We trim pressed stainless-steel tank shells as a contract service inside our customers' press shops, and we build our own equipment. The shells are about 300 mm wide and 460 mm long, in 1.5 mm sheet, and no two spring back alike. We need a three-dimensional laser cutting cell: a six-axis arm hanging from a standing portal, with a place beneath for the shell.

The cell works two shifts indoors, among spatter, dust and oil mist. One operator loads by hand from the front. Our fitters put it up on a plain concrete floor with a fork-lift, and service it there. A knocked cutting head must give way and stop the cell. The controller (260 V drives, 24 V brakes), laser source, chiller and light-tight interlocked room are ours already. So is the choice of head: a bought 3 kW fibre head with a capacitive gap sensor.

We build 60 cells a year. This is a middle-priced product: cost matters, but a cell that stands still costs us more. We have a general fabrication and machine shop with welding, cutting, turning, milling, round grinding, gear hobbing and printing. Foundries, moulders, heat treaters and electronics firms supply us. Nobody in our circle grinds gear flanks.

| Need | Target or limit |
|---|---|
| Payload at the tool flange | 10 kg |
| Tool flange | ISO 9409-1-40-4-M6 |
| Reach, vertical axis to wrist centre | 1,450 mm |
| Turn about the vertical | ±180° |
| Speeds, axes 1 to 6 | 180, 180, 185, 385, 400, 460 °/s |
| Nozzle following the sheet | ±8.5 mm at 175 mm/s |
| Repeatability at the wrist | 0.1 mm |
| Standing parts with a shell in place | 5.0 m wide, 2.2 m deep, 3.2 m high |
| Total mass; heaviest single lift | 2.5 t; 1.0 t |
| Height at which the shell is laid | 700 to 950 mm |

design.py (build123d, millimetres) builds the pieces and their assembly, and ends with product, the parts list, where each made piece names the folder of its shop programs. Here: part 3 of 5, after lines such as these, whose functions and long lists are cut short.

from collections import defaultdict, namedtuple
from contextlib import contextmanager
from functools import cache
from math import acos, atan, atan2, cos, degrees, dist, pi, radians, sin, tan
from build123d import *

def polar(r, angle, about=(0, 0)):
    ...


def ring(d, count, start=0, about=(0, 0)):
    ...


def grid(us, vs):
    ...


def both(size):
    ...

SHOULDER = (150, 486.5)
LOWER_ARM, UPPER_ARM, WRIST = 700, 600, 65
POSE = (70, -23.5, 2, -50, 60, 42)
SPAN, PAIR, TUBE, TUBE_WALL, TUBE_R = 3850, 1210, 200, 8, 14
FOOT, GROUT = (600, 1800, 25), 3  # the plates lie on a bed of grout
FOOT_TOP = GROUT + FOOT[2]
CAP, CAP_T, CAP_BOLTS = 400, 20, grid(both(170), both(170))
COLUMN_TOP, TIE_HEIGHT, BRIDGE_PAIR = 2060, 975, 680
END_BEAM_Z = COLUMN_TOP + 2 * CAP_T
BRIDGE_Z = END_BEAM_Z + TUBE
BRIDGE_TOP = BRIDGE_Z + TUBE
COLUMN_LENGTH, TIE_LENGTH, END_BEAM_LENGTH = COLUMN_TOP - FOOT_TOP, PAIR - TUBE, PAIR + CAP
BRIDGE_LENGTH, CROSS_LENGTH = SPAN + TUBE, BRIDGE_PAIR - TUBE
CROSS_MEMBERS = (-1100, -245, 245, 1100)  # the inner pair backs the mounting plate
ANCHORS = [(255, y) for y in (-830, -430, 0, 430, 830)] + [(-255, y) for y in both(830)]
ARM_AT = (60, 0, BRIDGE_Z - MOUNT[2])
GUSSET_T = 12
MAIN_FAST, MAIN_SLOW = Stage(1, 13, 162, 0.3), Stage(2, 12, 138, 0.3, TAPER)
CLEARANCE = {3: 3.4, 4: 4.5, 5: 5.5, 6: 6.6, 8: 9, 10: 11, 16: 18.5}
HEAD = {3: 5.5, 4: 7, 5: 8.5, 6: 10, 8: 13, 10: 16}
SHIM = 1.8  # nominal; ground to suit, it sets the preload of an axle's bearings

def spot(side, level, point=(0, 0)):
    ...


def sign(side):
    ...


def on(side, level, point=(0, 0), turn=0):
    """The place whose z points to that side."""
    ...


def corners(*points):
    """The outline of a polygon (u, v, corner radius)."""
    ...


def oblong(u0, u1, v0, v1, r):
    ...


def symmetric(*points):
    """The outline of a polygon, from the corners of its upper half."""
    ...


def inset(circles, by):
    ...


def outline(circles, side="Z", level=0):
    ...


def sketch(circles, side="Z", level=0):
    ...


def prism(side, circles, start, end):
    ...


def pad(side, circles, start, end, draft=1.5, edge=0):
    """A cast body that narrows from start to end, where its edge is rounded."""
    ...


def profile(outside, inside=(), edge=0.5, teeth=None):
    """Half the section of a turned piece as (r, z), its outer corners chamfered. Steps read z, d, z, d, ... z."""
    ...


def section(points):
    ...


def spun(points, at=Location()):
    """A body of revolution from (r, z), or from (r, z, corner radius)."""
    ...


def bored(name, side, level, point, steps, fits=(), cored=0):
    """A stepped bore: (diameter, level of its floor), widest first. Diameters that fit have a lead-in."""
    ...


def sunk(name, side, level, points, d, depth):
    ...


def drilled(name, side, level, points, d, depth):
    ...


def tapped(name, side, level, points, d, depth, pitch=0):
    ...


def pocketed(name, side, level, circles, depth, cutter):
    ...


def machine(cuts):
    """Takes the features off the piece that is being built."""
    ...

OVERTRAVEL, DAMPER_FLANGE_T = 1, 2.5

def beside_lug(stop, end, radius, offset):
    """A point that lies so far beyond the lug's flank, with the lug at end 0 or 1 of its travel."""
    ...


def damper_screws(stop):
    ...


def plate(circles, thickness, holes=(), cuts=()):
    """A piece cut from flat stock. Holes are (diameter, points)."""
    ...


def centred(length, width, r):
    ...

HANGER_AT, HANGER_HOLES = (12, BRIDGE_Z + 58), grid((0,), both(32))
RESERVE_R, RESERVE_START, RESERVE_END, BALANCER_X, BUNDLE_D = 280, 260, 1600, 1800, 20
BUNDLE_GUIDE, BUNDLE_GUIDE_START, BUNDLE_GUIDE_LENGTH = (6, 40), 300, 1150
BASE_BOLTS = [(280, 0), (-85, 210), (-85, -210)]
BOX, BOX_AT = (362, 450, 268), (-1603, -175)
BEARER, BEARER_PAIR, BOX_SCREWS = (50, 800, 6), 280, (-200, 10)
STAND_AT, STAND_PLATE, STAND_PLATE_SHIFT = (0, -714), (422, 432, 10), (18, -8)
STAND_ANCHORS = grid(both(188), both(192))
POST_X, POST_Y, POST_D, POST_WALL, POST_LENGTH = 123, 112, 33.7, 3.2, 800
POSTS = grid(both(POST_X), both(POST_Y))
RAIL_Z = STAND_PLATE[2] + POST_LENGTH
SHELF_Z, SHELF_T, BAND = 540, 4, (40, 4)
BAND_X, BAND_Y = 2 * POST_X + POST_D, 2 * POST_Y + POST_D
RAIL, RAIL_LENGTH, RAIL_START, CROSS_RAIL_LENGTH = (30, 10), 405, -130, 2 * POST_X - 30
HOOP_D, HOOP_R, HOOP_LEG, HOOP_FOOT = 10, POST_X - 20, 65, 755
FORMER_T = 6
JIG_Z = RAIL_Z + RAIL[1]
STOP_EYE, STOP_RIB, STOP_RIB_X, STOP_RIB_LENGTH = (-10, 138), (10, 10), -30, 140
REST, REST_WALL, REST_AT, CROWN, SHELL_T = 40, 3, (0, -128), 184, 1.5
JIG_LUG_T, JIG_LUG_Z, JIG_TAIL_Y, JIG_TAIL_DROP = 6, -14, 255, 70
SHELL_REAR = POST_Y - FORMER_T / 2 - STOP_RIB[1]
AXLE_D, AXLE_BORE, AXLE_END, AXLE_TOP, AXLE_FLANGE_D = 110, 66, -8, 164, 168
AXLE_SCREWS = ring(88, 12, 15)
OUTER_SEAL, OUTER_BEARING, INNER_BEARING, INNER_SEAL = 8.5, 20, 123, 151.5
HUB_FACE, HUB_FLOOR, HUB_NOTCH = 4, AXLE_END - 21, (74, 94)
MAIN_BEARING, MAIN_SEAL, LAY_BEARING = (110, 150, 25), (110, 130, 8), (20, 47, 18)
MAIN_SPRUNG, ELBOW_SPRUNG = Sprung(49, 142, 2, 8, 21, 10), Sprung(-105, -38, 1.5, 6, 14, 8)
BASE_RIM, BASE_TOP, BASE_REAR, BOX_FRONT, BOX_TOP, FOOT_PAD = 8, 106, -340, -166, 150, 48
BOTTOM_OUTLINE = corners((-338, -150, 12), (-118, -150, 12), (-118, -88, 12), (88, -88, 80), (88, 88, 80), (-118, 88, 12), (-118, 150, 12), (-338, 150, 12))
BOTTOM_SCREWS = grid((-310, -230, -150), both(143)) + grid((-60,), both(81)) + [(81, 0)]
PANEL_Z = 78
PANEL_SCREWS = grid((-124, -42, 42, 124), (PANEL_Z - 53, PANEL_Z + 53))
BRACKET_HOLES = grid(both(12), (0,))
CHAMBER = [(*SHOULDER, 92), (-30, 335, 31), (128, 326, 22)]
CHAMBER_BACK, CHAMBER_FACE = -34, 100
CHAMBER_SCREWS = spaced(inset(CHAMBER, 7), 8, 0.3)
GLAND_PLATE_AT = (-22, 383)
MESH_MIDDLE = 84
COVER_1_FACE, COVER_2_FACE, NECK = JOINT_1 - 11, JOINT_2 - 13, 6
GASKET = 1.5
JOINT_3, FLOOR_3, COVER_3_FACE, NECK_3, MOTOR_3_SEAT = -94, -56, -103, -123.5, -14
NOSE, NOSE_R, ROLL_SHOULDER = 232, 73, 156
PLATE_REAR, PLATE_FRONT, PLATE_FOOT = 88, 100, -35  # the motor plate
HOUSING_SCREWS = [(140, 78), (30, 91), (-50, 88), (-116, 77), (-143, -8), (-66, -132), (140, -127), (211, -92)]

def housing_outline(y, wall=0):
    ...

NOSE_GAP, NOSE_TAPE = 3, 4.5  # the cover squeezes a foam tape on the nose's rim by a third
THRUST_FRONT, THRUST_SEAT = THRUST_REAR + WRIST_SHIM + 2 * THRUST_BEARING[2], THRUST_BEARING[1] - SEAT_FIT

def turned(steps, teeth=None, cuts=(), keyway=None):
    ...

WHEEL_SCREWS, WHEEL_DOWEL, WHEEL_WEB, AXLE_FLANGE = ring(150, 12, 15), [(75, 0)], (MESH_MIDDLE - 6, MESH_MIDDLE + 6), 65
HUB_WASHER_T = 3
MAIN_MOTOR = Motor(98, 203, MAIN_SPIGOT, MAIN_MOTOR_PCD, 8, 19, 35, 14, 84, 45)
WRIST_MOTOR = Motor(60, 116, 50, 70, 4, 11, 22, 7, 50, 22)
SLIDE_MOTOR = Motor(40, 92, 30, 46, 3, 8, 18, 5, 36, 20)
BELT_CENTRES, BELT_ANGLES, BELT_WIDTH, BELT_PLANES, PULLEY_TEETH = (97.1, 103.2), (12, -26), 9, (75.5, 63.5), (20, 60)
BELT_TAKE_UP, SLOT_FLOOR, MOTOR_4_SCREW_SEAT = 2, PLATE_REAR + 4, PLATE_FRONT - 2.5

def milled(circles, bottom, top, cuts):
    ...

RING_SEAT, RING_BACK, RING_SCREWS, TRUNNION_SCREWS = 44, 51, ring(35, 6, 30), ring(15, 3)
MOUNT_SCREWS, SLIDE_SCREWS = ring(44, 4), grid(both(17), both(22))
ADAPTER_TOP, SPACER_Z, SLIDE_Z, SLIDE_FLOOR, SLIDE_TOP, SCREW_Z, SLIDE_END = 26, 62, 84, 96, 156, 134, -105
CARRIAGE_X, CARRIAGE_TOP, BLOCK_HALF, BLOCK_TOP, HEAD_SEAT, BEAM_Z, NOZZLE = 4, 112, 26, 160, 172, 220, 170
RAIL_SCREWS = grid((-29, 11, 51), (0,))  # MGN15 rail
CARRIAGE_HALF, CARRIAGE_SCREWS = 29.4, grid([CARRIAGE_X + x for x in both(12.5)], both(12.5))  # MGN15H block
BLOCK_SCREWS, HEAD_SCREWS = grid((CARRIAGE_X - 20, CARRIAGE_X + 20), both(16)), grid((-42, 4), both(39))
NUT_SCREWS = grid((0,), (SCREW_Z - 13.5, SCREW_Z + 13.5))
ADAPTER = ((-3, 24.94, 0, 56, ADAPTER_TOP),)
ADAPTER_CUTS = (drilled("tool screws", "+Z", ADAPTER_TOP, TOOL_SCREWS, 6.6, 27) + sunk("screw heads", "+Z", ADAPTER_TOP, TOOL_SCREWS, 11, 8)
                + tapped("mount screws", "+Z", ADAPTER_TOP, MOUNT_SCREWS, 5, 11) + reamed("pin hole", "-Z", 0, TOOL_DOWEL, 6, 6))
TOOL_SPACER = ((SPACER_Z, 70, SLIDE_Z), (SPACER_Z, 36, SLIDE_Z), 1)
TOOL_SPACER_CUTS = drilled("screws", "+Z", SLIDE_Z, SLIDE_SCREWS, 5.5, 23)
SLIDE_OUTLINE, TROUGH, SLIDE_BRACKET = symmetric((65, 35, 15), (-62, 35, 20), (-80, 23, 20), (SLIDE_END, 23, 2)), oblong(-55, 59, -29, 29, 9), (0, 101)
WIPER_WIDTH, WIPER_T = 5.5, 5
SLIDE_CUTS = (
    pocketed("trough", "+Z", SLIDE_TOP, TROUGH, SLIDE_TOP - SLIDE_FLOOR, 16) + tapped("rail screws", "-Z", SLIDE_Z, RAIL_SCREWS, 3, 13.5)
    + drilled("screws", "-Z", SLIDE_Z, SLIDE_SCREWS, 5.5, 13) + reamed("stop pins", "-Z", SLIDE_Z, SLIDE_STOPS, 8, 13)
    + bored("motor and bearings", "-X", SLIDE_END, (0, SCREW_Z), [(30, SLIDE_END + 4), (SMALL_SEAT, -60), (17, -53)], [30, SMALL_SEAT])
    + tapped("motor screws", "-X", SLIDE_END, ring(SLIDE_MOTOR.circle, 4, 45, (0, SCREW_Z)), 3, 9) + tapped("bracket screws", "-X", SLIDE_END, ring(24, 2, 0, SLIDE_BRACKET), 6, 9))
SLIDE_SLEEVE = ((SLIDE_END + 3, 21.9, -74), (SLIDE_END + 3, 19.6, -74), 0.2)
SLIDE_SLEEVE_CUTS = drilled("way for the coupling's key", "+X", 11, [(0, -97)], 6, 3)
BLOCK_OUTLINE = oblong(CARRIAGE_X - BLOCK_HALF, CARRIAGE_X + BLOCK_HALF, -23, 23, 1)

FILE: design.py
BLOCK_CUTS = (
    drilled("carriage screws", "-Z", CARRIAGE_TOP, CARRIAGE_SCREWS, 3.4, 38) + sunk("screw heads", "+Z", BLOCK_TOP, CARRIAGE_SCREWS, 6.5, 11.5) + tapped("plate screws", "+Z", BLOCK_TOP, BLOCK_SCREWS, 5, 12)
    + bored("ball nut", "-X", CARRIAGE_X - BLOCK_HALF, (0, SCREW_Z), [(20, CARRIAGE_X)], [20]) + drilled("ball screw", "-X", CARRIAGE_X, [(0, SCREW_Z)], 12, 28)
    + tapped("nut screws", "-X", CARRIAGE_X - BLOCK_HALF, NUT_SCREWS, 3, 9))
HEAD_PLATE_OUTLINE = symmetric((77, 35, 15), (24, 35, 12), (12, 44, 10), (-50, 44, 10), (-73, 33, 12))
HEAD_PLATE_CUTS = (drilled("block screws", "+Z", HEAD_SEAT, BLOCK_SCREWS, 5.5, 13) + sunk("screw heads", "+Z", HEAD_SEAT, BLOCK_SCREWS, 10, 6) + drilled("head screws", "+Z", HEAD_SEAT, HEAD_SCREWS, 4.5, 13))


def make_tool_adapter():
    return turned(ADAPTER, cuts=ADAPTER_CUTS)


def make_tool_spacer():
    return turned(TOOL_SPACER, cuts=TOOL_SPACER_CUTS)


def make_slide_body():
    return milled(SLIDE_OUTLINE, SLIDE_Z, SLIDE_TOP, SLIDE_CUTS)


def make_slide_sleeve():
    return turned(SLIDE_SLEEVE, cuts=SLIDE_SLEEVE_CUTS)

def make_slide_wiper():
    """The head plate squeezes it by a fifth and covers it over the whole travel, which shuts spatter out of the trough"""
    with BuildPart() as wiper:
        with BuildSketch() as band:
            add(sketch(inset(TROUGH, -WIPER_WIDTH)))
            add(sketch(TROUGH), mode=Mode.SUBTRACT)
        extrude(band.sketch, WIPER_T, dir=(0, 0, 1))
    return wiper.part


def make_nut_block():
    return milled(BLOCK_OUTLINE, CARRIAGE_TOP, BLOCK_TOP, BLOCK_CUTS)


def make_head_plate():
    return milled(HEAD_PLATE_OUTLINE, BLOCK_TOP, HEAD_SEAT, HEAD_PLATE_CUTS)


# ---------------------------------------------------------------- sheet pieces, gaskets and the board

PANEL, PANEL_T = centred(272, 122, 8), 4
PANEL_HOLES = [(y, z - PANEL_Z) for y, z in PANEL_SCREWS]
POWER_AT, SIGNAL_AT, BUTTON_AT, BATTERY_AT, BOARD_AT = (-88, 0), (-48, -21), (-26, 25), (-10, -21), (62, 0)
POWER_SCREWS, BUTTON_SCREWS, BUTTON_BODY = grid(both(16), both(41.5)), grid(both(32), (0,)), (52, 32)
BOARD, BOARD_R, BOARD_T, BOARD_HOLES, STANDOFF = (96, 80), 2, 1.6, grid(both(43), both(35)), 8


def shifted(points, by):
    return [(u + by[0], v + by[1]) for u, v in points]


PANEL_CUTS = (tapped("socket and buttons", "+Z", PANEL_T, shifted(POWER_SCREWS, POWER_AT) + shifted(BUTTON_SCREWS, BUTTON_AT), 4, 5.5)
              + tapped("standoffs", "+Z", PANEL_T, shifted(BOARD_HOLES, BOARD_AT), 3, 5))


def make_connector_plate():
    with BuildPart() as panel:
        add(plate(PANEL, PANEL_T, [(5.5, PANEL_HOLES), (20.3, [SIGNAL_AT]), (32.3, [BATTERY_AT])], PANEL_CUTS))
        with BuildSketch():
            with Locations(POWER_AT):
                RectangleRounded(35, 65, 3)
            with Locations(BUTTON_AT):
                RectangleRounded(BUTTON_BODY[0] + 1, BUTTON_BODY[1] + 1, 3)
        extrude(amount=PANEL_T, mode=Mode.SUBTRACT)
    return panel.part


def make_bottom_cover():
    return plate(inset(BOTTOM_OUTLINE, -1), 2, [(5.5, BOTTOM_SCREWS)])


GLAND_PLATE_T = 5
GLAND_PLATE_CUTS = tapped("glands", "+Z", GLAND_PLATE_T, ring(32, 2), 16, 9, 1.5)


def make_gland_plate():
    return plate(centred(62, 66, 6), GLAND_PLATE_T, [(5.5, ring(52, 2, 90))], GLAND_PLATE_CUTS)


BRACKET_T, BRACKET_R, BRACKET_FOOT, BRACKET_HEEL, TONGUE_WIDTH, TONGUE_HEIGHT = 2, 2, (38, 16), 11, 10, 32


def make_harness_bracket():
    back = BRACKET_HEEL + BRACKET_R + BRACKET_T
    with BuildPart() as bracket:
        add(plate(centred(*BRACKET_FOOT, 3), BRACKET_T, [(6.6, BRACKET_HOLES)]))
        tongue = corners((0, 0, 0), (back, 0, BRACKET_R + BRACKET_T), (back, TONGUE_HEIGHT, 0), (back - BRACKET_T, TONGUE_HEIGHT, 0), (back - BRACKET_T, BRACKET_T, BRACKET_R), (0, BRACKET_T, 0))
        extrude(sketch(tongue, "X"), TONGUE_WIDTH / 2, both=True)
        add(prism("Y", oblong(*both(BRACKET_FOOT[0] / 2), TONGUE_HEIGHT - TONGUE_WIDTH, TONGUE_HEIGHT, 2), back - BRACKET_T, back))
    return bracket.part


def gasket(outside, inside, screws, d, gaps=()):
    """Its screws squeeze it by a fifth; it is drawn as cut"""
    with BuildPart() as seal:
        with BuildSketch() as band:
            add(sketch(outside))
            add([sketch(opening) for opening in (inside, *gaps)], mode=Mode.SUBTRACT)
            with Locations(*screws):
                Circle(d / 2 + (5 if gaps else 3.2))
                Circle(d / 2, mode=Mode.SUBTRACT)
        extrude(band.sketch, GASKET, dir=(0, 0, 1))
    return seal.part


def make_base_gasket():
    return gasket(inset(BOTTOM_OUTLINE, -1), inset(BOTTOM_OUTLINE, 11), BOTTOM_SCREWS, 5.5)


def make_panel_gasket():
    return gasket(PANEL, centred(232, 92, 12), PANEL_HOLES, 5.5)


def make_frame_gasket():
    return gasket(CHAMBER, inset(CHAMBER, 14), CHAMBER_SCREWS, 6.6)


def make_housing_gasket():
    return gasket(housing_outline(0), housing_outline(0, 7), HOUSING_SCREWS, 6.6, [oblong(NOSE - 10 - NOSE_TAPE, NOSE + 5, *both(NOSE_R + NOSE_TAPE), 0)])


def make_measurement_board():
    return plate(centred(*BOARD, BOARD_R), BOARD_T, [(3.2, BOARD_HOLES)])


# ---------------------------------------------------------------- bought parts

def socket_screw(points, top, key, depth):
    with BuildPart() as screw:
        revolve(section(points), Axis.Z)
        with BuildSketch(Plane.XY.offset(top)) as hexagon:
            RegularPolygon(key / 2, 6, major_radius=False)
        extrude(hexagon.sketch, -depth, mode=Mode.SUBTRACT)
    return screw.part


def make_cap_screw(d, length):
    return socket_screw(profile((-length, d, 0, HEAD[d], d), edge=d / 12), d, 0.8 * d, 0.55 * d)


def make_button_screw(d, length):
    return socket_screw([(0, -length), (0.4 * d, -length), (d / 2, 0.1 * d - length), (d / 2, 0), (0.95 * d, 0), (0.95 * d, 0.1 * d), (0.75 * d, 0.36 * d), (0.42 * d, 0.55 * d), (0, 0.55 * d)], 0.55 * d, 0.6 * d, 0.35 * d)


def make_set_screw(d, length):
    return socket_screw(profile((-length, d, 0), edge=d / 10), 0, d / 2, 0.4 * d)


def make_oil_plug():
    return socket_screw(profile((-10, 16, 0, 21, 4)), 4, 8, 6)


def make_small_oil_plug():
    return socket_screw(profile((-8, 10, 0, 14, 3)), 3, 5, 5)


def make_breather():
    with BuildPart() as breather:
        add(hexagon_bar(19, 14, (-10, 16, 1, 13, 24)))
        add(spun([(0, 22, 0), (11, 22, 1), (11, 44, 7), (0, 44, 0)]))
        add([prism("Z", [(0, 0, 3)], -10, 21), prism("X", [(0, 19, 1.5)], -8, 8)], mode=Mode.SUBTRACT)
    return breather.part


def hexagon_bar(flats, height, steps, bore=0):
    with BuildPart() as piece:
        with BuildSketch() as hexagon:
            RegularPolygon(flats / 2, 6, major_radius=False)
        extrude(hexagon.sketch, height)
        if steps:
            revolve(section(profile(steps, edge=0.4)), Axis.Z)
        if bore:
            Cylinder(bore / 2, 200, mode=Mode.SUBTRACT)
    return piece.part


def make_bolt(d, length):
    return hexagon_bar(*{10: (16, 6.4), 16: (24, 10)}[d], (-length, d, 1))


def make_nut(d):
    return hexagon_bar(*{8: (13, 4), 10: (16, 8.4), 16: (24, 14.8)}[d], (), d)


def make_ring(bore, outside, width):
    return turned(((0, outside, width), (0, bore, width), 0))


def make_needle_bearing(bore, outside, width):
    return make_ring(bore + 0.04, outside, width)


def make_pin(d, length):
    return turned(((0, d, length), (), d / 12))


POWER_CABLE_D, SIGNAL_CABLE_D = 8, 5


def make_gland(bore):
    return hexagon_bar(20, 5, (-5, 16, 4, 19, 20, 13, 24), bore)


def make_standoff():
    with BuildPart() as standoff:
        add(hexagon_bar(5.5, STANDOFF, (-3, 3, 1)))
        add(prism("Z", [(0, 0, 1.5)], 2, STANDOFF), mode=Mode.SUBTRACT)
    return standoff.part


def make_key(key):
    with BuildPart() as piece:
        extrude(sketch([(0, key.middle + end, key.width / 2) for end in both((key.length - key.width) / 2)], "X", key.floor), key.width, dir=(1, 0, 0))
    return piece.part


def raceway(kind, play=0):
    """Where the rings part."""
    bore, outside, width = BEARINGS[kind]
    land, crown = bore + 0.32 * (outside - bore) + 10 * play, bore + 0.7 * (outside - bore) + 2 * play
    return (0, land, 0.25 * width - play, crown, 0.75 * width + play, land, width) if kind in NAMED_BEARINGS and not kind.startswith("NU") else (0, land, width)


def make_inner_ring(kind):
    bore, _, width = BEARINGS[kind]
    return turned((raceway(kind), (0, bore, width), 0.3))


def make_outer_ring(kind):
    _, outside, width = BEARINGS[kind]
    return turned(((0, outside, width), raceway(kind, 0.06), 0.3))


def taper_race(sizes, play=0, start=0):
    """The cup's raceway in a taper roller bearing, from its wide end."""
    _, outside, width = sizes
    return [(outside / 2 - 2.5 + play - z * tan(radians(13)), z) for z in (start, width)]


def make_bearing_cone(sizes):
    r, width = sizes[0] / 2, sizes[2]
    with BuildPart() as cone:
        revolve(section([(r, 0.3), (r + 0.3, 0), *taper_race(sizes), (r + 0.3, width), (r, width - 0.3)]), Axis.Z)
    return cone.part


def make_bearing_cup(sizes, start=0):
    r, width = sizes[1] / 2, sizes[2]
    with BuildPart() as cup:
        revolve(section([(r - 0.3, start), (r, start + 0.3), (r, width - 0.3), (r - 0.3, width), *taper_race(sizes, 0.03, start)[::-1]]), Axis.Z)
    return cup.part


def make_lip_seal(bore, outside, width):
    """Drawn free: its lip is under the shaft's size, its rim over the seat's."""
    r, rim, t = bore / 2, outside / 2 + 0.15, width / 4
    with BuildPart() as seal:
        revolve(section([(r + 0.6, 0), (rim, 0), (rim, width), (rim - t, width), (rim - t, t), (r + t + 0.6, t), (r + t, 3 * t), (r - 0.2 * t, 3 * t), (r - 0.2 * t, 2.5 * t)]), Axis.Z)
    return seal.part


def make_v_ring():
    """Drawn free: it is stretched over the axle, and the gear cover bends its lip back."""
    r, lip = AXLE_D / 2 - 1.3, NECK + 1
    with BuildPart() as seal:
        revolve(section([(r, -1), (r + 6, -1), (r + 6, 2), (r + 3, 2.5), (r + 9, lip - 0.7), (r + 8.5, lip), (r + 7.5, lip), (r, 3)]), Axis.Z)
    return seal.part


def make_sealing_cap(d, width):
    """Its closed face lies at z = 0. The seat squeezes its 1 mm coat by a fifth; steel cup and coat are drawn as one"""
    r = d / 2 + 0.2
    with BuildPart() as cap:
        revolve(section([(0, -2.5), (r - 3, -2.5), (r - 3, -width), (r - 0.6, -width), (r, 1 - width), (r, -1.5), (r - 1.5, 0), (r - 5, 0), (r - 6, -0.8), (0, -0.8)]), Axis.Z)
    return cap.part


def make_nose_seal():
    """Folded over the cover's half of the rim, and drawn at its free thickness."""
    back, out = NOSE - 10, NOSE_R + NOSE_TAPE
    with BuildPart() as seal:
        strip = section([(NOSE_R - 8, back - 0.5), (NOSE_R - 8, back - NOSE_TAPE), (out, back - NOSE_TAPE), (out, back + 5.5), (NOSE_R, back + 5.5), (NOSE_R, back)])
        revolve(strip.rotate(Axis.Z, -90), Axis.Z, 180)
    return seal.part


def make_damper(stop):
    """Its face lies at y = 0, and its flange on the abutment's top at z = 0. The screws only keep it in place."""
    back, top = stop.thick + stop.flange, DAMPER_FLANGE_T
    with BuildPart() as damper:
        extrude(sketch(corners((0, -stop.height, 1), (stop.thick, -stop.height, 0), (stop.thick, 0, 0), (back, 0, 0), (back, top, 0), (0, top, 1)), "X"), stop.length / 2, both=True)
        add([prism("Z", [(*p, CLEARANCE[stop.screw] / 2)], 0, top) for p in damper_screws(stop)], mode=Mode.SUBTRACT)
    return damper.part


def make_wrist_damper():
    return turned(((-10, 6.4, 0, 12, 11),))


# A motor's flange lies at z = 0 with the shaft along +z; its sockets face +x. The wrist motors' flanges are tapped.
def motor_levels(m):
    """Where the stator ends, and where the brake ends."""
    return -0.68 * (m.length - m.cap_length), m.cap_length - m.length


def motor_sockets(m):
    """Mouths of the power and the resolver socket."""
    x, z = (m.cap / 2 + 14, m.cap_length / 2 - m.length) if m is MAIN_MOTOR else (m.square / 2 + 7, -24)
    return [(x, y, z) for y in both(4 if m is SLIDE_MOTOR else 9)]


def motor_shell(m, start, end):
    with BuildPart() as shell:
        with BuildSketch(Plane.XY.offset(start)) as square:
            RectangleRounded(m.square - 2, m.square - 2, 3)
            with PolarLocations(m.circle / 2 + 2 * m.screw, 4, 45):
                RectangleRounded(5.2 * m.screw, 5.2 * m.screw, 1.15 * m.screw, rotation=45, mode=Mode.SUBTRACT)
            Circle(m.shaft / 2 + 0.05, mode=Mode.SUBTRACT)
        extrude(square.sketch, end - start)
    return shell.part


def socket_block(m):
    x, y, z = motor_sockets(m)[1]
    return prism("X", oblong(-y - 8, y + 8, z - 10, z + 10, 3), m.square * 0.3, x)


def make_motor_stator(m):
    back = motor_levels(m)[0]
    with BuildPart() as stator:
        with BuildSketch():
            RectangleRounded(m.square, m.square, m.screw)
            with PolarLocations(m.circle / 2, 4, 45):
                Circle(m.screw / 2 if m is WRIST_MOTOR else CLEARANCE[m.screw] / 2 + 0.3, mode=Mode.SUBTRACT)
        extrude(amount=-m.flange)
        add([motor_shell(m, back, -m.flange), prism("Z", [(0, 0, m.spigot / 2 - 0.01)], 0, 3)])
        if m is not MAIN_MOTOR:
            add(socket_block(m))
        revolve(section(profile((back, m.square / 2 + 1, -m.flange - 2, m.shaft + 0.1, 3), edge=0)), Axis.Z, mode=Mode.SUBTRACT)
    return stator.part


def make_motor_rotor(m):
    with BuildPart() as rotor:
        revolve(section(profile((8 - m.length, m.shaft, motor_levels(m)[0] + 0.1, m.square / 2, -m.flange - 2.1, m.shaft, m.shaft_length))), Axis.Z)
        add(prism("Z", oblong(m.shaft / 2 - 1, m.shaft, -m.shaft, m.shaft, 0), 5, m.shaft_length), mode=Mode.SUBTRACT)
    return rotor.part


def make_motor_brake(m):
    return motor_shell(m, *reversed(motor_levels(m)))


def make_motor_resolver(m):
    front = motor_levels(m)[1]
    with BuildPart() as resolver:
        revolve(section(profile((-m.length, m.cap, front), (-m.length, 0, 6 - m.length, m.shaft + 1, front), m.cap / 30)), Axis.Z)
        if m is MAIN_MOTOR:
            add(socket_block(m))
    return resolver.part


def pulley_radius(count):
    """HTD 3M"""
    return count * 3 / 2 / pi - 0.38


def make_pulley(count, bore, steps, screw_at):
    with BuildPart() as pulley:
        revolve(section(profile(steps, (steps[0], bore, steps[-1]), 0)), Axis.Z)
        with BuildSketch(Plane.XY.offset(steps[2])):
            with PolarLocations(pulley_radius(count) - 0.35, count):
                Circle(0.9)
        extrude(amount=steps[4] - steps[2], mode=Mode.SUBTRACT)
        add(prism("X", [(0, screw_at, 2)], 0, 40), mode=Mode.SUBTRACT)
    return pulley.part


def make_motor_pulley():
    return make_pulley(PULLEY_TEETH[0], WRIST_MOTOR.shaft, (4, 22, 14, 2 * pulley_radius(PULLEY_TEETH[0]), 38), 9)


def make_shaft_pulley(bore):
    return make_pulley(PULLEY_TEETH[1], bore, (-5.5, 61, -4.8, 2 * pulley_radius(PULLEY_TEETH[1]), 4.8, 61, 5.5), 0)


def make_timing_belt(span):
    wheels = [(0, 0, pulley_radius(PULLEY_TEETH[1])), (span, 0, pulley_radius(PULLEY_TEETH[0]))]
    with BuildPart() as belt:
        extrude(Face(outline(inset(wheels, -1.2)), [outline(wheels)]), BELT_WIDTH, dir=(0, 0, 1))
    return belt.part


def make_hypoid_pinion():
    with BuildPart() as pinion:
        revolve(section([(0, -93), (2.5, -93), (2.5, -104.7), (5, -104.7), (5, THRUST_FRONT), (7, THRUST_FRONT), (7, THRUST_FRONT + 4), (6, THRUST_FRONT + 5), (6, -35), (5.4, -22.5), (0, -22.5)]), Axis.Z)
        add(prism("Z", oblong(4.3, 8, -5, 5, 0), -105, -87), mode=Mode.SUBTRACT)
    return pinion.part


def make_hypoid_ring():
    return turned(((RING_SEAT, 44, RING_SEAT + 0.4, 68, RING_BACK), (RING_SEAT, 28, RING_BACK)), cuts=drilled("screws", "+Z", RING_BACK, RING_SCREWS, 4.5, 8))


BEVEL_MODULE, BEVEL_TEETH, BEVEL_BACKLASH = 1.25, (16, 24), 0.02


def bevel_flank(count):
    """Height and half thickness, in modules, along a 20 degree involute tooth on the back cone, whose full circle has that count of teeth."""
    pitch, pressure = count / 2, radians(20)
    flank = []
    for r in [pitch - 1.4] + [pitch + k / 5 for k in range(-4, 6)]:
        slope = acos(min(pitch * cos(pressure) / r, 1))
        half = (pi - BEVEL_BACKLASH / BEVEL_MODULE) / 2 / count + tan(pressure) - pressure - tan(slope) + slope
        flank.append((r * cos(half) - pitch, r * sin(half)))
    return flank


def make_bevel_gear(count, mate, hub, bore, flat_depth):
    """Straight bevel teeth that run toward the origin. hub: front face, diameter, back face."""
    r, far, cone = BEVEL_MODULE * count / 2, BEVEL_MODULE * mate / 2, atan(count / mate)
    flank = bevel_flank(count / cos(cone))
    heel = [Vector(r + BEVEL_MODULE * h * cos(cone), BEVEL_MODULE * t * s, far - BEVEL_MODULE * h * sin(cone)) for s in (1, -1) for h, t in flank[::s]]
    root = (r - 1.25 * BEVEL_MODULE * cos(cone), far + 1.25 * BEVEL_MODULE * sin(cone))
    with BuildPart() as gear:
        revolve(section([(0, hub[0]), (0.7 * root[0] - 0.6, hub[0]), (0.7 * root[0], 0.7 * root[1]), (1.02 * root[0], 1.02 * root[1]), (hub[1] / 2, root[1] + 1.4), (hub[1] / 2, hub[2]), (0, hub[2])]), Axis.Z)
        tooth = Solid.make_loft([Wire.make_polygon([p * f for p in heel]) for f in (0.72, 1)], ruled=True)
        with PolarLocations(0, count):
            add(tooth)
        add(prism("Z", [(0, 0, bore / 2)], 0, 30) - prism("Z", oblong(bore / 2 - flat_depth, bore, -bore, bore, 0), 0, 30), mode=Mode.SUBTRACT)
    return gear.part


HOOD_PIN = 39


def make_power_socket():
    """Size 10B housing with a 42-way insert; it stands on z = 0, outside the plate."""
    with BuildPart() as socket:
        add(plate(centred(43, 93, 4), 4, [(4.5, POWER_SCREWS)]))
        add([prism("Z", centred(43, 73, 5), 4, 26), prism("Z", centred(34, 64, 3), -12, 34)])
        # the cheeks of the locking lever, shut over the hood's pins
        for s in both(1):
            add([prism("Y", [(0, 16, 5)], 35.5 * s, 37.5 * s), prism("Y", [(0, 16, 8), (0, HOOD_PIN, 7)], 37 * s, 39 * s)])
        add(prism("Y", [(0, HOOD_PIN, 3)], -40, 40), mode=Mode.SUBTRACT)
    return socket.part


def make_power_plug():
    with BuildPart() as plug:
        add(pad("Z", centred(43, 73, 5), 26, 72, 3, 5))
        add([prism("Z", [(0, 0, 14)], 70, 88), prism("Y", [(0, HOOD_PIN, 3)], -40.5, 40.5)])
        add(prism("Z", centred(34.1, 64.1, 3), 26, 34), mode=Mode.SUBTRACT)
    return plug.part


def make_signal_socket():
    return turned(((-14, 20, 0, 26, 4, 23, 16),))


def make_signal_plug():
    return turned(((8, 28, 32, 23, 62, 16, 72), (8, 23, 16, 0, 72), 0.8))


def make_panel_nut(d):
    return hexagon_bar(d + 4, 4, (), d)


def make_brake_release_button():
    """One button for each axis, each sunk in a guard."""
    buttons = grid((-17, 0, 17), both(8.5))
    with BuildPart() as unit:
        add(plate(centred(74, 40, 4), 3, [(4.5, BUTTON_SCREWS)]))
        add(prism("Z", centred(*BUTTON_BODY, 3), -24, 10))
        add([prism("Z", [(*p, 6.5)], 4, 10) for p in buttons], mode=Mode.SUBTRACT)
        add([prism("Z", [(*p, 5)], 4, 8) for p in buttons])
    return unit.part


CELL, CELL_FLOOR, HOLDER_BACK, HOLDER_MOUTH = (26.2, 50), -38, -42, 12  # IEC R14


def make_battery():
    return turned(((0, *CELL),))


def make_battery_holder():
    return turned(((HOLDER_BACK, 30, -12, 32, 0, 38, 3, 32, HOLDER_MOUTH), (HOLDER_BACK, 0, CELL_FLOOR, 26.6, HOLDER_MOUTH)))


def make_battery_cap():
    return turned(((4, 37, HOLDER_MOUTH + 4), (4, 32, HOLDER_MOUTH, 0, HOLDER_MOUTH + 4)))


TRIP_LEAD = (0, -38, ADAPTER_TOP + 8)


def make_breakaway_mount():
    """The housing. Its lip keeps the plate's head, so a knock tilts the tool and opens the contacts, but can't throw it off"""
    cuts = drilled("screws", "+Z", 42, MOUNT_SCREWS, 5.5, 17) + sunk("screw heads", "+Z", 42, MOUNT_SCREWS, 10, 9)
    with BuildPart() as housing:
        add(turned(((ADAPTER_TOP, 66, 42), (ADAPTER_TOP, 0, 28, 30, 39, 20, 42), 1), cuts=cuts))
        add(prism("Y", [(0, TRIP_LEAD[2], 4.5)], -31, TRIP_LEAD[1]))
    return housing.part


def make_breakaway_plate():
    cuts = sunk("ways for the screws", "+Z", SPACER_Z, MOUNT_SCREWS, 10, 21) + tapped("tool screws", "+Z", SPACER_Z, SLIDE_SCREWS, 5, 13)
    return turned(((30, 28, 34, 14, 42, 62, 45, 70, SPACER_Z), (), 1), cuts=cuts)


def make_guide_rail():
    top = SLIDE_FLOOR + 10
    return milled(oblong(-44, 56, -7.5, 7.5, 0), SLIDE_FLOOR, top, drilled("screws", "+Z", top, RAIL_SCREWS, 3.5, 11) + sunk("screw heads", "+Z", top, RAIL_SCREWS, 6, 4.5)
                  + [cut for s in ("+Y", "-Y") for cut in pocketed("race", s, 7.5 * sign(s), oblong(-50, 60, top - 4, top - 2, 0), 1, 2)])


def make_carriage():
    top = SLIDE_FLOOR + 10
    with BuildPart() as carriage:
        add(milled(oblong(CARRIAGE_X - CARRIAGE_HALF, CARRIAGE_X + CARRIAGE_HALF, -16, 16, 1), SLIDE_FLOOR + 4, CARRIAGE_TOP, tapped("screws", "+Z", CARRIAGE_TOP, CARRIAGE_SCREWS, 3, 5)))
        add([prism("X", oblong(-y, y, z0, z1, 0), -40, 40) for y, z0, z1 in ((7.53, SLIDE_FLOOR, top - 3.97), (6.53, SLIDE_FLOOR, top), (7.53, top - 2.03, top + 0.03))], mode=Mode.SUBTRACT)
    return carriage.part


BALL_SCREW_LEAD = 4


def make_ball_screw():
    return turned(((-86, 6, -79, 8, -60, 12, -56, 10, 42),))


def make_ball_nut():
    face = CARRIAGE_X - BLOCK_HALF
    return turned(((face - 5, 34, face, 19.98, face + 24), (face - 5, 10.1, face + 24)), cuts=drilled("screws", "-Z", face - 5, ring(27, 2, 90), 3.4, 5))


def make_coupling():
    return turned(((-100.5, 19, -94, 16, -86, 19, -79.5), (-100.5, 8, -86.5, 6, -79.5)))


# The cutting head has z along the beam, from axis 6, and its foot toward -y.
HEAD_FOOT = HEAD_SEAT - BEAM_Z
FIBRE_ENTRY, RECEIVER_MOUTH, COLLIMATOR_END, FOCUS_RING, OPTIC_SEATS = -300, -162, -88, (16, 50), (-100, 86)
AMPLIFIER_FACE, AMPLIFIER_SOCKET = 45, (37, -8, 16)
# Push-in hose fittings: the root, the mouth's direction, the length
HEAD_PORTS = {"gas": ((-30, 0, 62), (-1, 0, 0), 18), "water in": ((-24, 8, -2), (-1, 0, 0), 18), "water out": ((-24, 8, -30), (-1, 0, 0), 18),
              "window out": ((-10, 28, 62), (-1, 3, -1), 18), "collimator in": ((-10, 27, -78), (-1, 3, 1), 18),
              "collimator out": ((6, 42, -92), (0, 1, -6), 18), "barrel in": ((35, 8, -48), (0, 0, -1), 16)}


def port_place(name):
    root, out, length = HEAD_PORTS[name]
    return Plane(root, z_dir=out).location * Pos(0, 0, length)


def make_head_body():
    """A turned barrel on a saddle: water jacket, neck, lens barrel, seat of the focus ring, cover glass holder and cone."""
    with BuildPart() as head:
        revolve(section(profile((COLLIMATOR_END, 64, -68, 44, -58, 52, -52, 58, FOCUS_RING[0], 52, FOCUS_RING[1], 58, 54, 70, 72), edge=1.5)), Axis.Z)
        revolve(section([(0, 72), (30, 72), (30, 88), (25, 98), (0, 98)]), Axis.Z)
        add(prism("Y", oblong(-44, 44, -50, 12, 8), HEAD_FOOT, HEAD_FOOT + 8))
        add(prism("Y", oblong(-20, 20, -48, 10, 6), HEAD_FOOT, -10))
        add([prism("Y", [(y, x, 2)], HEAD_FOOT, HEAD_FOOT + 8) for x, y in HEAD_SCREWS], mode=Mode.SUBTRACT)
        # the gap sensor's cooled amplifier with its socket, and the water jacket's elbow
        add([pad("X", oblong(-22, 22, -50, 8, 8), 16, AMPLIFIER_FACE, 3, 4), prism("Z", [(*AMPLIFIER_SOCKET[:2], 3)], 4, AMPLIFIER_SOCKET[2])])
        add(pad("Y", oblong(-6, 18, -96, -72, 8), 28, 52, 2, 4))
        # centring screws, cover glass drawer, gas and water fittings
        add([spun(profile((24, 6, 34, 13, 44), edge=1), Rot(0, 0, turn) * on("+X", 0, (0, -38))) for turn in (55, 125)])
        add([pad("Y", oblong(-18, 18, 75, 87, 4), 10, 33, 2, 1), spun(profile((32, 5, 36, 10, 43), edge=1), on("+Y", 0, (0, 81)))])
        add([spun(profile((-length, 11, -4, 8, -2.5, 11, 0)), port_place(name)) for name, (_, _, length) in HEAD_PORTS.items()])
        revolve(section(profile((COLLIMATOR_END, 28, OPTIC_SEATS[1], 25, 98), edge=0)), Axis.Z, mode=Mode.SUBTRACT)
    return head.part


def make_fibre_receiver():
    """The bayonet socket on the collimator's barrel."""
    outside = (RECEIVER_MOUTH, 36, -148, 42, -140, 36, -130, 46, -120, 54, COLLIMATOR_END)
    inside = (RECEIVER_MOUTH, 16, -156, 22.5, -152, 16, -125, 25, OPTIC_SEATS[0], 28, COLLIMATOR_END)
    with BuildPart() as receiver:
        revolve(section(profile(outside, edge=1.2)), Axis.Z)
        revolve(section(profile(inside, edge=0)), Axis.Z, mode=Mode.SUBTRACT)
        add(prism("Z", centred(4.4, 22.4, 1), RECEIVER_MOUTH, -154), mode=Mode.SUBTRACT)
    return receiver.part


def make_focus_ring():
    start, end = FOCUS_RING
    with BuildPart() as grip:
        revolve(section(profile((start, 68, end), (start, 52, end), 2)), Axis.Z)
        with BuildSketch(Plane.XY.offset(start)):
            with PolarLocations(36, 18):
                Circle(3.5)
        extrude(amount=end - start, mode=Mode.SUBTRACT)
    return grip.part


def make_fibre_connector():
    """QBH, with its boot, its locking collar and the lugs of its bayonet"""
    with BuildPart() as connector:
        revolve(section([(0, FIBRE_ENTRY), (7, FIBRE_ENTRY), (12, -275), (0, -275)]), Axis.Z)
        revolve(section(profile((-275, 27, -225, 24, -174, 34, RECEIVER_MOUTH, 16, -140), edge=1)), Axis.Z)
        add(prism("Z", centred(21.5, 4, 1), -156, -152))
    return connector.part


def make_gap_sensor():
    with BuildPart() as sensor:
        revolve(section([(12, 98), (24, 98), (24, 112), (13, 146), (13, 154), (4, 154)]), Axis.Z)
    return sensor.part


def make_nozzle():
    with BuildPart() as nozzle:
        revolve(section([(4, 154), (11, 154), (11, 159), (2, NOZZLE), (0.8, NOZZLE)]), Axis.Z)
    return nozzle.part


def make_cover_glass():
    return turned(((0, 28, 2), (), 0))


def make_lens():
    with BuildPart() as lens:
        revolve(section([(0, -1.5), (7, -1.1), (14, 0), (14, 3), (7, 4.1), (0, 4.5)]), Axis.Z)
    return lens.part


BOX_NUTS = grid(both(BEARER_PAIR / 2), [y - BOX_AT[1] for y in BOX_SCREWS])


def make_switch_box():
    with BuildPart() as box:
        add(prism("X", oblong(-BOX[1] / 2, BOX[1] / 2, 0, BOX[2], 3), -BOX[0] / 2, BOX[0] / 2))
        add(prism("X", oblong(2 - BOX[1] / 2, BOX[1] / 2 - 2, 2, BOX[2] - 2, 1), 2 - BOX[0] / 2, BOX[0] / 2 - 2), mode=Mode.SUBTRACT)
        add(prism("X", oblong(-190, 190, 35, BOX[2] - 35, 5), 0, BOX[0]), mode=Mode.SUBTRACT)
        add([prism("Z", [(*p, 7)], 1, 9) for p in BOX_NUTS])
        add([prism("Z", [(*p, 3)], 0, 9) for p in BOX_NUTS], mode=Mode.SUBTRACT)
    return box.part


def make_switch_box_door():
    x = BOX[0] / 2
    with BuildPart() as door:
        add(prism("X", oblong(-205, 205, 20, BOX[2] - 20, 4), x, x + 6))
        add([prism("X", oblong(-205, -135, 110, BOX[2] - 30, 4), x + 6, x + 16), prism("X", [(40, 160, 13)], x + 6, x + 16)])
        add([prism("Z", [(x + 7, 207, 6)], z, z + 45) for z in (40, 185)])
    return door.part


def make_pendant_cradle():
    with BuildPart() as cradle:
        add(prism("X", corners((0, 0, 0), (150, 0, 0), (150, 14, 3), (105, 18, 10), (45, 128, 8), (0, 128, 6)), -55, 55))
        add(prism("X", corners((6, 8, 0), (160, 8, 0), (160, 140, 0), (6, 140, 0)), -50, 50), mode=Mode.SUBTRACT)
    return cradle.part


def make_height_controller():
    return milled(centred(160, 220, 4), 0, 70, ())


GUIDE_RING, GUIDE_RING_R = (-42, -140, 62), 26


def make_fibre_hanger():
    """A wall plate with an arm, a hanging spring and the ring that the bundle slides through; z points away from the beam."""
    with BuildPart() as hanger:
        add(plate(centred(44, 92, 3), 4, [(6.6, HANGER_HOLES)]))
        add(prism("Z", [(-14, -40, 4)], 2, 46))
        add(spun(profile((-150, 24, -85, 12, -36), edge=2), on("+Y", 0, (-14, 40))))
        with Locations(Pos(*GUIDE_RING) * Rot(90, 0, 180)):
            Torus(GUIDE_RING_R, 3)
    return hanger.part


BALANCER_MOUTH = (-72, 0, 12)


def make_spring_balancer():
    with BuildPart() as case:
        add(pad("Z", [(0, 0, 55)], 0, 45, 2, 8))
        add(pad("X", [(*BALANCER_MOUTH[1:], 9)], -45, BALANCER_MOUTH[0], 5, 2))
        machine(tapped("pivot", "-Z", 0, [(0, 0)], 6, 12))
    return case.part


# ---------------------------------------------------------------- the links as they stand

BASE = Pos(*ARM_AT) * Rot(0, 0, -90) * Rot(180, 0, 0)
FRAME = BASE * Rot(0, 0, POSE[0])
LOWER = FRAME * Pos(SHOULDER[0], 0, SHOULDER[1]) * Rot(0, POSE[1], 0)
UPPER = LOWER * Pos(0, 0, LOWER_ARM) * Rot(0, POSE[2], 0)
ROLL = UPPER * Rot(POSE[3], 0, 0)
FORK = ROLL * Pos(UPPER_ARM, 0, 0)
TILT = FORK * Rot(0, POSE[4], 0)
FLANGE = TILT * on("+X", 0, turn=90 + POSE[5])
TOOL = FLANGE * Pos(0, 0, WRIST)
BEAM = TOOL * on("+X", 0, (0, BEAM_Z))
STAND = Pos(*STAND_AT, GROUT)
SWITCH_BOX = Pos(*BOX_AT, BRIDGE_TOP + BEARER[2])
BALANCER = Pos(BALANCER_X, BOX_SCREWS[1], BRIDGE_TOP + BEARER[2])
OVER = Rot(180, 0, 0)

# ---------------------------------------------------------------- where each copy goes, in the order of assembly
# Screws in the arm and the tool go in with threadlocker. Gear covers, ear covers, gland plate, motor flanges and the fork go on with flange sealant.
# Gear cases 1 to 3 are filled with oil; the bearing in gear cover 1, which lies above the oil, the case of axis 4 and the wrist are packed with grease

PLACES, BODIES, STANDARD = defaultdict(list), defaultdict(list, portal=[]), {}
JOINS, JOINTS, COUPLES, OPEN_GROUPS = [], [], [], [[]]


def point(frame, *xyz):
    return [round(v, 3) for v in (frame * Pos(*xyz)).position]


def way(frame, side="+Z"):
    return [round(v, 6) for v in (frame * Pos(spot(side, sign(side)))).position - frame.position]


def copy(piece, body, place):
    PLACES[piece].append(place)
    BODIES[body].append(f"{piece}-{len(PLACES[piece])}")
    return BODIES[body][-1]


def place_of(name):
    piece, _, number = name.rpartition("-")
    return PLACES[piece][int(number) - 1]


def step(names, comes=None, travel=120):
    OPEN_GROUPS[-1].append({"put": names, **({"from": comes, "travel": travel} if comes and OPEN_GROUPS[-1] else {})})


def put(piece, body, places, comes="+Z", travel=120, **joins):
    """One step: copies that come from their own side, or along a vector, and what each is joined to."""
    places = places if isinstance(places, list) else [places]
    names = [copy(piece, body, place) for place in places]
    step(names, way(places[0], comes) if isinstance(comes, str) else comes, travel)
    JOINS.extend([name, other, how] for name in names for how, others in joins.items() for other in ([others] if isinstance(others, str) else others))
    return names[0] if len(names) == 1 else names


@contextmanager
def group(name, comes=None, travel=300):
    """What is built aside and then goes in as one."""
    OPEN_GROUPS.append([])
    yield
    steps = OPEN_GROUPS.pop()
    OPEN_GROUPS[-1].append({"group": name, "steps": steps})
    step(["@" + name], comes, travel)


def at_each(frame, side, level, points):
    return [frame * on(side, level, p) for p in points]


def then_aside(vector):
    """The last step's way out goes on with a second move."""
    last = OPEN_GROUPS[-1][-1]
    travel = last.pop("travel")
    last["path"] = [[travel * v for v in last.pop("from")], list(vector)]


def sideways(place, mate):
    """The way from which a gear is rolled into mesh with a parallel one."""
    apart = (mate.inverse() * place).position
    return way(mate * Rot(0, 0, degrees(atan2(apart.Y, apart.X))), "+X")


def screws(d, length, body, frame, side, level, points, kind="Screw", travel=0):
    norm = {"Screw": "ISO4762", "Button screw": "ISO7380", "Set screw": "ISO4026", "Bolt": "ISO4017"}[kind]
    STANDARD[f"{kind} M{d}x{length}"] = {"bought": f"{norm} M{d}x{length}"}
    return put(f"{kind} M{d}x{length}", body, at_each(frame, side, level, points), travel=travel or length + 30)


def dowels(d, length, body, frame, side, level, points, into):
    """m6 pins in H7 holes, both drawn at nominal size"""
    STANDARD[f"Dowel {d}x{length}"] = {"bought": f"ISO2338 {d}x{length}"}
    return put(f"Dowel {d}x{length}", body, at_each(frame, side, level, points), travel=length + 30, press=into)


def bearing(kind, place, shaft, housing, comes="+Z", travel=120):
    """shaft, housing: the body of each ring and the copy that it is pressed into or onto."""
    # On the outer drive shaft, the hypoid pinions and the ball screw the inner rings are only a push fit, and shoulders hold the shaft endwise
    rings = [copy(f"Bearing {kind} {which}", body, place) for which, (body, _) in (("inner", shaft), ("outer", housing))]
    step(rings, way(place, comes), travel)
    JOINS.extend([name, seat, "press"] for name, (_, seat) in zip(rings, (shaft, housing)) if seat)


def hinge(name, on_body, moves, frame, side="+Z", **more):
    JOINTS.append({"name": name, "type": "hinge", "on": on_body, "moves": moves, "at": point(frame, 0, 0, 0), "axis": way(frame, side), **more})


def couple(follows, drive, between, **more):
    COUPLES.append({"follows": follows, "drive": drive, "between": between, **more})


def meshed(place, count, mate, mate_count):
    """The place turned so that its teeth fall into the gaps of a parallel gear."""
    here, there = (mate.inverse() * place).position, (place.inverse() * mate).position
    sense = round(Vector(way(place)).dot(Vector(way(mate))))
    return place * Rot(0, 0, degrees(atan2(there.Y, there.X)) + (sense * degrees(atan2(here.Y, here.X)) * mate_count + 180) / count)


def motor(size, number, body, place, rotor):
    names = [copy(f"{size} motor {part}", body, place) for part in ("stator", "brake", "resolver")] + [copy(f"{size} motor rotor", f"rotor {number}", rotor)]
    step(names, way(place, "-Z"))
    hinge(f"motor {number}", body, f"rotor {number}", place)
    return names[0], names[-1]

def geared_motor(size, name, p, number, body, place, stage, wheel, lay):
    """A motor with its pinion, turned into mesh with the intermediate wheel at lay."""
    rotor = meshed(place, stage.pinion, lay, stage.wheel)
    with group(f"motor {number}", way(place, "-Z"), 120):
        parts = motor(size, number, body, place, rotor)
        pinion = put(name, f"rotor {number}", rotor, press=parts[1])
        screws(p.screw, p.screw, f"rotor {number}", rotor, "+X", p.motor.shaft / 2 - 1 + p.screw, [(0, p.screw_at)], "Set screw")
    head = ("+Z", MOTOR_4_SCREW_SEAT - PLATE_REAR) if p.motor is WRIST_MOTOR else ("-Z", -p.motor.flange)
    screws(p.motor.screw, {8: 25, 5: 16, 4: 16}[p.motor.screw], body, place, *head, ring(p.motor.circle, 4, 45))
    sense = round(Vector(way(place)).dot(Vector(way(lay))))
    couple(f"motor {number}", f"intermediate {number}", [pinion, wheel], ratio=-sense * stage.wheel / stage.pinion)
    return parts


def sealed_motor(size, p, seat, number, body, casing, place, stage, wheel):
    """The pinion's needle bearing and oil seal go into the casting first."""
    put(f"{size} pinion bearing", body, place * Pos(0, 0, seat.needle_floor - seat.needle[2]), "-Z", press=casing)
    put(f"{size} pinion seal", body, place * Pos(0, 0, seat.seal_floor - seat.seal[2]), "-Z", press=casing)
    MOTORS[number] = geared_motor(size, f"{size} pinion", p, number, body, place, stage, wheel, place_of(wheel))


def intermediate(size, number, body, place, comes, output, ratio):
    with group(f"intermediate {number}", comes, 150):
        shaft = put(f"{size} shaft", f"shaft {number}", place)
        put(f"{size} key", f"shaft {number}", place, "+X", press=shaft)  # a P9 seat, drawn at nominal size
        wheel = put(f"{size} wheel", f"shaft {number}", place, "-Z" if size == "Roll" else "+Z", press=shaft)
        if size != "Roll":
            kind, sprung, roller, width = ("Elbow", ELBOW_SPRUNG, "NU202", ELBOW_SPRUNG.end - FLOOR_3) if size == "Elbow" else ("Main", MAIN_SPRUNG, "NU2204", LAY_BEARING[2])
            for level, end in ((sprung.end - width, "+Z"), (sprung.start, "-Z")):
                put(f"Bearing {roller} inner", f"shaft {number}", place * Pos(0, 0, level), end, press=shaft)
            pin = sprung.end + sprung.float - sprung.pin
            put(f"{kind} spring", f"shaft {number}", place * Pos(0, 0, pin - sprung.spring))
            put(f"{kind} thrust pin", f"shaft {number}", place * Pos(0, 0, pin))
    hinge(f"intermediate {number}", body, f"shaft {number}", place)
    couple(f"intermediate {number}", f"axis {number}", [shaft, output], ratio=ratio)
    return wheel


def fit_dampers(piece, body, frame, stop):
    for end, radius in enumerate(stop.radii):
        face, back = (beside_lug(stop, end, radius, offset) for offset in (0, 1))
        place = frame * Plane(spot("Y", stop.seat, face), spot("Y", 0, (back[1] - face[1], face[0] - back[0])), (0, -1, 0)).location
        put(piece, body, place)
        screws(stop.screw, 12, body, place, "+Z", DAMPER_FLANGE_T, damper_screws(stop), "Button screw")


def upright(x, y, z, turn=0):
    """A plate that stands on edge, centred on the line that leaves (x, y, z) at that angle."""
    return Pos(x, y, z) * Rot(0, 0, turn) * on("-Y", GUSSET_T / 2)


def hanging(x, y, z, turn=0):
    return Pos(x, y, z) * Rot(0, 0, turn) * on("+Y", -GUSSET_T / 2)


def erect_portal():
    for side, x in (("left", -SPAN / 2), ("right", SPAN / 2)):
        foot_place = Pos(x, 0, 0) * Rot(0, 0, 180 * (x < 0))
        with group(f"{side} frame", [0, 0, 1]):
            foot = put("Foot plate", "portal", foot_place * Pos(0, 0, GROUT))
            columns = put("Column", "portal", [Pos(x, y, FOOT_TOP) for y in both(PAIR / 2)], weld=foot)
            tie = put("Tie", "portal", on("+Y", -TIE_LENGTH / 2, (x, TIE_HEIGHT)), "+X", 400, weld=columns)
            for column, y in zip(columns, both(PAIR / 2)):
                cap = put("Cap plate", "portal", Pos(x, y, COLUMN_TOP), weld=column)
                for turn in (0, 90, 180, 270):
                    put("Foot gusset", "portal", upright(*polar(TUBE / 2, turn, (x, y)), FOOT_TOP, turn), "+X", 250, weld=[foot, column])
                    put("Small gusset", "portal", hanging(*polar(TUBE / 2, turn, (x, y)), COLUMN_TOP, turn), "+X", weld=[cap, column])
                if side == "right":
                    inward = -90 if y > 0 else 90
                    for stand, z in ((upright, TIE_HEIGHT + TUBE / 2), (hanging, TIE_HEIGHT - TUBE / 2)):
                        put("Small gusset", "portal", stand(*polar(TUBE / 2, inward, (x, y)), z, inward), "+Y", weld=[tie, column])
        put("Floor anchor M16", "portal", at_each(foot_place, "+Z", 0, ANCHORS))
        put("Washer M16", "portal", at_each(foot_place, "+Z", FOOT_TOP, ANCHORS))
        put("Nut M16", "portal", at_each(foot_place, "+Z", FOOT_TOP + 3, ANCHORS))
    with group("bridge", [0, 0, 1]):
        front = put("Bridge beam", "portal", on("+X", -BRIDGE_LENGTH / 2, (-BRIDGE_PAIR / 2, BRIDGE_Z + TUBE / 2)))
        crosses = put("Cross member", "portal", [on("-Y", CROSS_LENGTH / 2, (x, BRIDGE_Z + TUBE / 2)) for x in CROSS_MEMBERS], "-Z", weld=front)
        beams = [front, put("Bridge beam", "portal", Rot(0, 0, 180) * place_of(front), "-X", weld=crosses)]
        mount = put("Mounting plate", "portal", Pos(0, 0, ARM_AT[2]), "-Z", weld=beams + crosses[1:3])
        put("Box bearer", "portal", [Pos(x, 0, BRIDGE_TOP) for x in (BOX_AT[0] - BEARER_PAIR / 2, BOX_AT[0] + BEARER_PAIR / 2, BALANCER_X)], weld=beams)
        for beam, y in zip(beams, both(RESERVE_R + (BUNDLE_D + BUNDLE_GUIDE[0]) / 2)):
            put("Bundle guide", "portal", on("+X", BUNDLE_GUIDE_START, (y, BRIDGE_TOP + BUNDLE_GUIDE[1] / 2)), "+Y", weld=beam)
        for x in both(SPAN / 2):
            end = put("End beam", "portal", on("+Y", -END_BEAM_LENGTH / 2, (x, END_BEAM_Z + TUBE / 2)), "+Y", weld=beams)
            for y in both(PAIR / 2):
                cap = put("Cap plate", "portal", Pos(x, y, COLUMN_TOP + CAP_T), "-Z", weld=end)
                for turn in (0, 180):
                    put("Small gusset", "portal", upright(*polar(TUBE / 2, turn, (x, y)), END_BEAM_Z, turn), "+X", weld=[cap, end])
    bolts = [p for column in grid(both(SPAN / 2), both(PAIR / 2)) for p in shifted(CAP_BOLTS, column)]
    for out in both(PAIR):
        screws(16, 65, "portal", Location(), "+Z", END_BEAM_Z, [(x, y) for x, y in bolts if y * out > 0], "Bolt", 180)
        then_aside((0, out, 0))
    put("Washer M16", "portal", at_each(Location(), "-Z", COLUMN_TOP, bolts))
    put("Nut M16", "portal", at_each(Location(), "-Z", COLUMN_TOP - 3, bolts))
    put("Guide sleeve", "portal", at_each(BASE, "+Z", 0, BASE_BOLTS[1:]), press=mount)
    put("Fibre hanger", "portal", HANGER)
    screws(6, 12, "portal", HANGER, "+Z", 4, HANGER_HOLES)
    put("Washer M6", "portal", EARTH_POINT)
    screws(6, 10, "portal", EARTH_POINT, "+Z", 1.6, [(0, 0)])
    step([copy("Switch box", "portal", SWITCH_BOX), copy("Switch box door", "portal", SWITCH_BOX), copy("Height controller", "portal", SWITCH_BOX * Pos(0, 0, 2)),
          copy("Pendant cradle", "portal", SWITCH_BOX * Pos(80, -165, BOX[2]))], [0, 0, 1])
    screws(6, 16, "portal", SWITCH_BOX, "-Z", -BEARER[2], BOX_NUTS)
    put("Spring balancer", "portal", BALANCER)
    screws(6, 16, "portal", BALANCER, "-Z", -BEARER[2], [(0, 0)])


HANGER = on("-Y", -(BRIDGE_PAIR + TUBE) / 2, HANGER_AT)
EARTH_POINT = Rot(0, 0, 180) * HANGER * Pos(*HANGER_HOLES[1])  # a bare spot on the rear beam


def weld_stand():
    floor_place = STAND * Pos(*STAND_PLATE_SHIFT)
    rail_z, jig = RAIL_Z + RAIL[1] / 2, STAND * Pos(0, 0, JIG_Z)
    with group("work stand", [0, -1, 0], 900):
        floor = put("Stand plate", "portal", floor_place)
        posts = put("Stand post", "portal", at_each(STAND, "+Z", STAND_PLATE[2], POSTS), weld=floor)
        bands = [put(piece, "portal", STAND * Rot(0, 0, turn) * on("+X", -length / 2, (-(across + BAND[1]) / 2, SHELF_Z - BAND[0] / 2), 90), "+Y", weld=[posts[k] for k in pair])
                 for piece, length, across, turn, pair in (("Shelf front band", BAND_X, BAND_Y, 0, (0, 2)), ("Shelf front band", BAND_X, BAND_Y, 180, (1, 3)),
                                                           ("Shelf side band", BAND_Y, BAND_X, 90, (2, 3)), ("Shelf side band", BAND_Y, BAND_X, 270, (0, 1)))]
        shelf = put("Shelf", "portal", STAND * Pos(0, 0, SHELF_Z), travel=300, weld=bands)
        props = put("Jig upright", "portal", [STAND * on("+Z", SHELF_Z + SHELF_T, p, turn) for p, turn in (((42, -POST_Y), 0), ((POST_X, -68), 90))], weld=shelf)
        rails = [put("Jig rail", "portal", STAND * on("+Y", RAIL_START, (x, rail_z)), "-Y", weld=under) for x, under in zip(both(POST_X), (posts[:2], posts[2:] + props[1:]))]
        put("Jig cross rail", "portal", STAND * on("+X", -CROSS_RAIL_LENGTH / 2, (-POST_Y, rail_z)), "+Y", weld=rails + props[:1])
        put("Jig cross rail", "portal", STAND * on("+X", -CROSS_RAIL_LENGTH / 2, (POST_Y, rail_z)), "+Y", weld=rails)
        stop = put("Jig stop", "portal", jig * on("-Y", POST_Y + FORMER_T / 2), "+Y", weld="Jig cross rail-2")
        put("Jig rib", "portal", jig * Pos(STOP_RIB_X, SHELL_REAR + STOP_RIB[1] / 2), weld=[stop, "Jig cross rail-2"])
        put("Jig rest", "portal", jig * Pos(*REST_AT), weld="Jig cross rail-1")
        put("Jig stay", "portal", jig, weld=[rails[1], stop])
        lugs = [put(piece, "portal", jig * on("+X", x, at), weld=base) for piece, x, at, base in (
            ("Jig lug", POST_X + POST_D / 2, (-POST_Y, JIG_LUG_Z), posts[2]), ("Jig tail", POST_X, (JIG_TAIL_Y, -RAIL[1] - JIG_TAIL_DROP), rails[1]),
            ("Jig lug", POST_X + RAIL[0] / 2, (JIG_TAIL_Y - 10, JIG_LUG_Z), rails[1]))]
        put("Jig hoop", "portal", [STAND * Pos(0, y, HOOP_FOOT) for y in (235, 262)], travel=200, weld=rails)
    put("Floor anchor M10", "portal", at_each(floor_place, "+Z", -GROUT, STAND_ANCHORS))
    put("Nut M10", "portal", at_each(floor_place, "+Z", STAND_PLATE[2], STAND_ANCHORS))
    put("Workpiece", "portal", jig, travel=320, rests=[rails[0], "Jig rest-1"])
    for lug in lugs:
        with group(f"stop screw of {lug}", [1, 0, 0], 50):
            screws(10, 20, "portal", place_of(lug), "+Z", JIG_LUG_T + 14.5, [(0, 0)], "Bolt")
            put("Nut M10", "portal", place_of(lug) * Pos(0, 0, JIG_LUG_T), "-Z", 30)


def main_gear(number, side, zero, centre, lay_at, axle_body, joint, dowel_points):
    """Axle, wheel, intermediate shaft and cover of axis 1 or 2. Both shafts are meshed on the bench and lowered in together.
    The roller bearings come apart: their inner rings are pressed onto the shafts, their outer rings into frame and cover."""
    axle_place = FRAME * on(side, zero, centre, POSE[1] if number == 2 else -POSE[0])
    over = Location() if number == 1 else Pos(0, 0, 2 * MESH_MIDDLE) * OVER
    lay = meshed(FRAME * on(side, zero, lay_at) * over, MAIN_SLOW.pinion, axle_place, MAIN_SLOW.wheel)
    axle, output, cover, outward = f"Axle-{number}", f"Output wheel-{number}", f"Gear cover {number}-1", way(axle_place, "-Z")
    inner, outer = axle_place * Pos(0, 0, INNER_BEARING), axle_place * on("-Z", OUTER_BEARING + MAIN_BEARING[2])
    lay_inner, lay_outer = [lay * Pos(0, 0, z) for z in (MAIN_SPRUNG.end - LAY_BEARING[2], MAIN_SPRUNG.start)][::1 if number == 1 else -1]
    put("Main seal", "frame", axle_place * on("-Z", INNER_SEAL + MAIN_SEAL[2]), press="Frame-1")
    put("Bearing 32922 outer", "frame", inner, outward, press="Frame-1")
    put("Bearing NU2204 outer", "frame", lay_inner, outward, press="Frame-1")
    with group(f"gear set {number}", outward):
        put("Axle", axle_body, axle_place)
        dowels(10, 24, axle_body, axle_place, "+Z", AXLE_FLANGE + 0.5, WHEEL_DOWEL, axle)
        put("Output wheel", axle_body, axle_place * over, way(axle_place))
        screws(8, 25, axle_body, axle_place, "+Z", WHEEL_WEB[1], WHEEL_SCREWS)
        for place in (inner, outer):
            put("Bearing 32922 inner", axle_body, place, press=axle)
        intermediate("Intermediate", number, "frame", lay, sideways(lay, axle_place), output, MAIN_SLOW.wheel / MAIN_SLOW.pinion)
    dowels(8, 20, "frame", FRAME, "-" + side[1], joint + 9.5, dowel_points, "Frame-1")
    with group(f"gear cover {number}", outward):
        put(f"Gear cover {number}", "frame", FRAME)
        put("Main seal", "frame", axle_place * Pos(0, 0, OUTER_SEAL), press=cover)
        put("Main shim", "frame", axle_place * Pos(0, 0, OUTER_BEARING - SHIM))
        put("Bearing 32922 outer", "frame", outer, way(axle_place), press=cover)
        put("Bearing NU2204 outer", "frame", lay_outer, way(axle_place), press=cover)
    put("V-ring", axle_body, axle_place, "-Z", press=axle)
    return axle_place


def screw_hub(body, axle_place):
    put("Hub washer", body, axle_place * on("-Z", HUB_FLOOR))
    screws(10, 40, body, axle_place, "-Z", HUB_FLOOR - HUB_WASHER_T, AXLE_SCREWS)


def fit_bracket(body, place):
    put("Harness bracket", body, place)
    screws(6, 8, body, place, "+Z", BRACKET_T, BRACKET_HOLES)


MOTORS = {}
PANEL_PLACE = BASE * on("+X", BASE_REAR - GASKET - PANEL_T, (0, PANEL_Z))
GLAND_PLATE = FRAME * on("-Y", CHAMBER_BACK - 2, GLAND_PLATE_AT, 50)
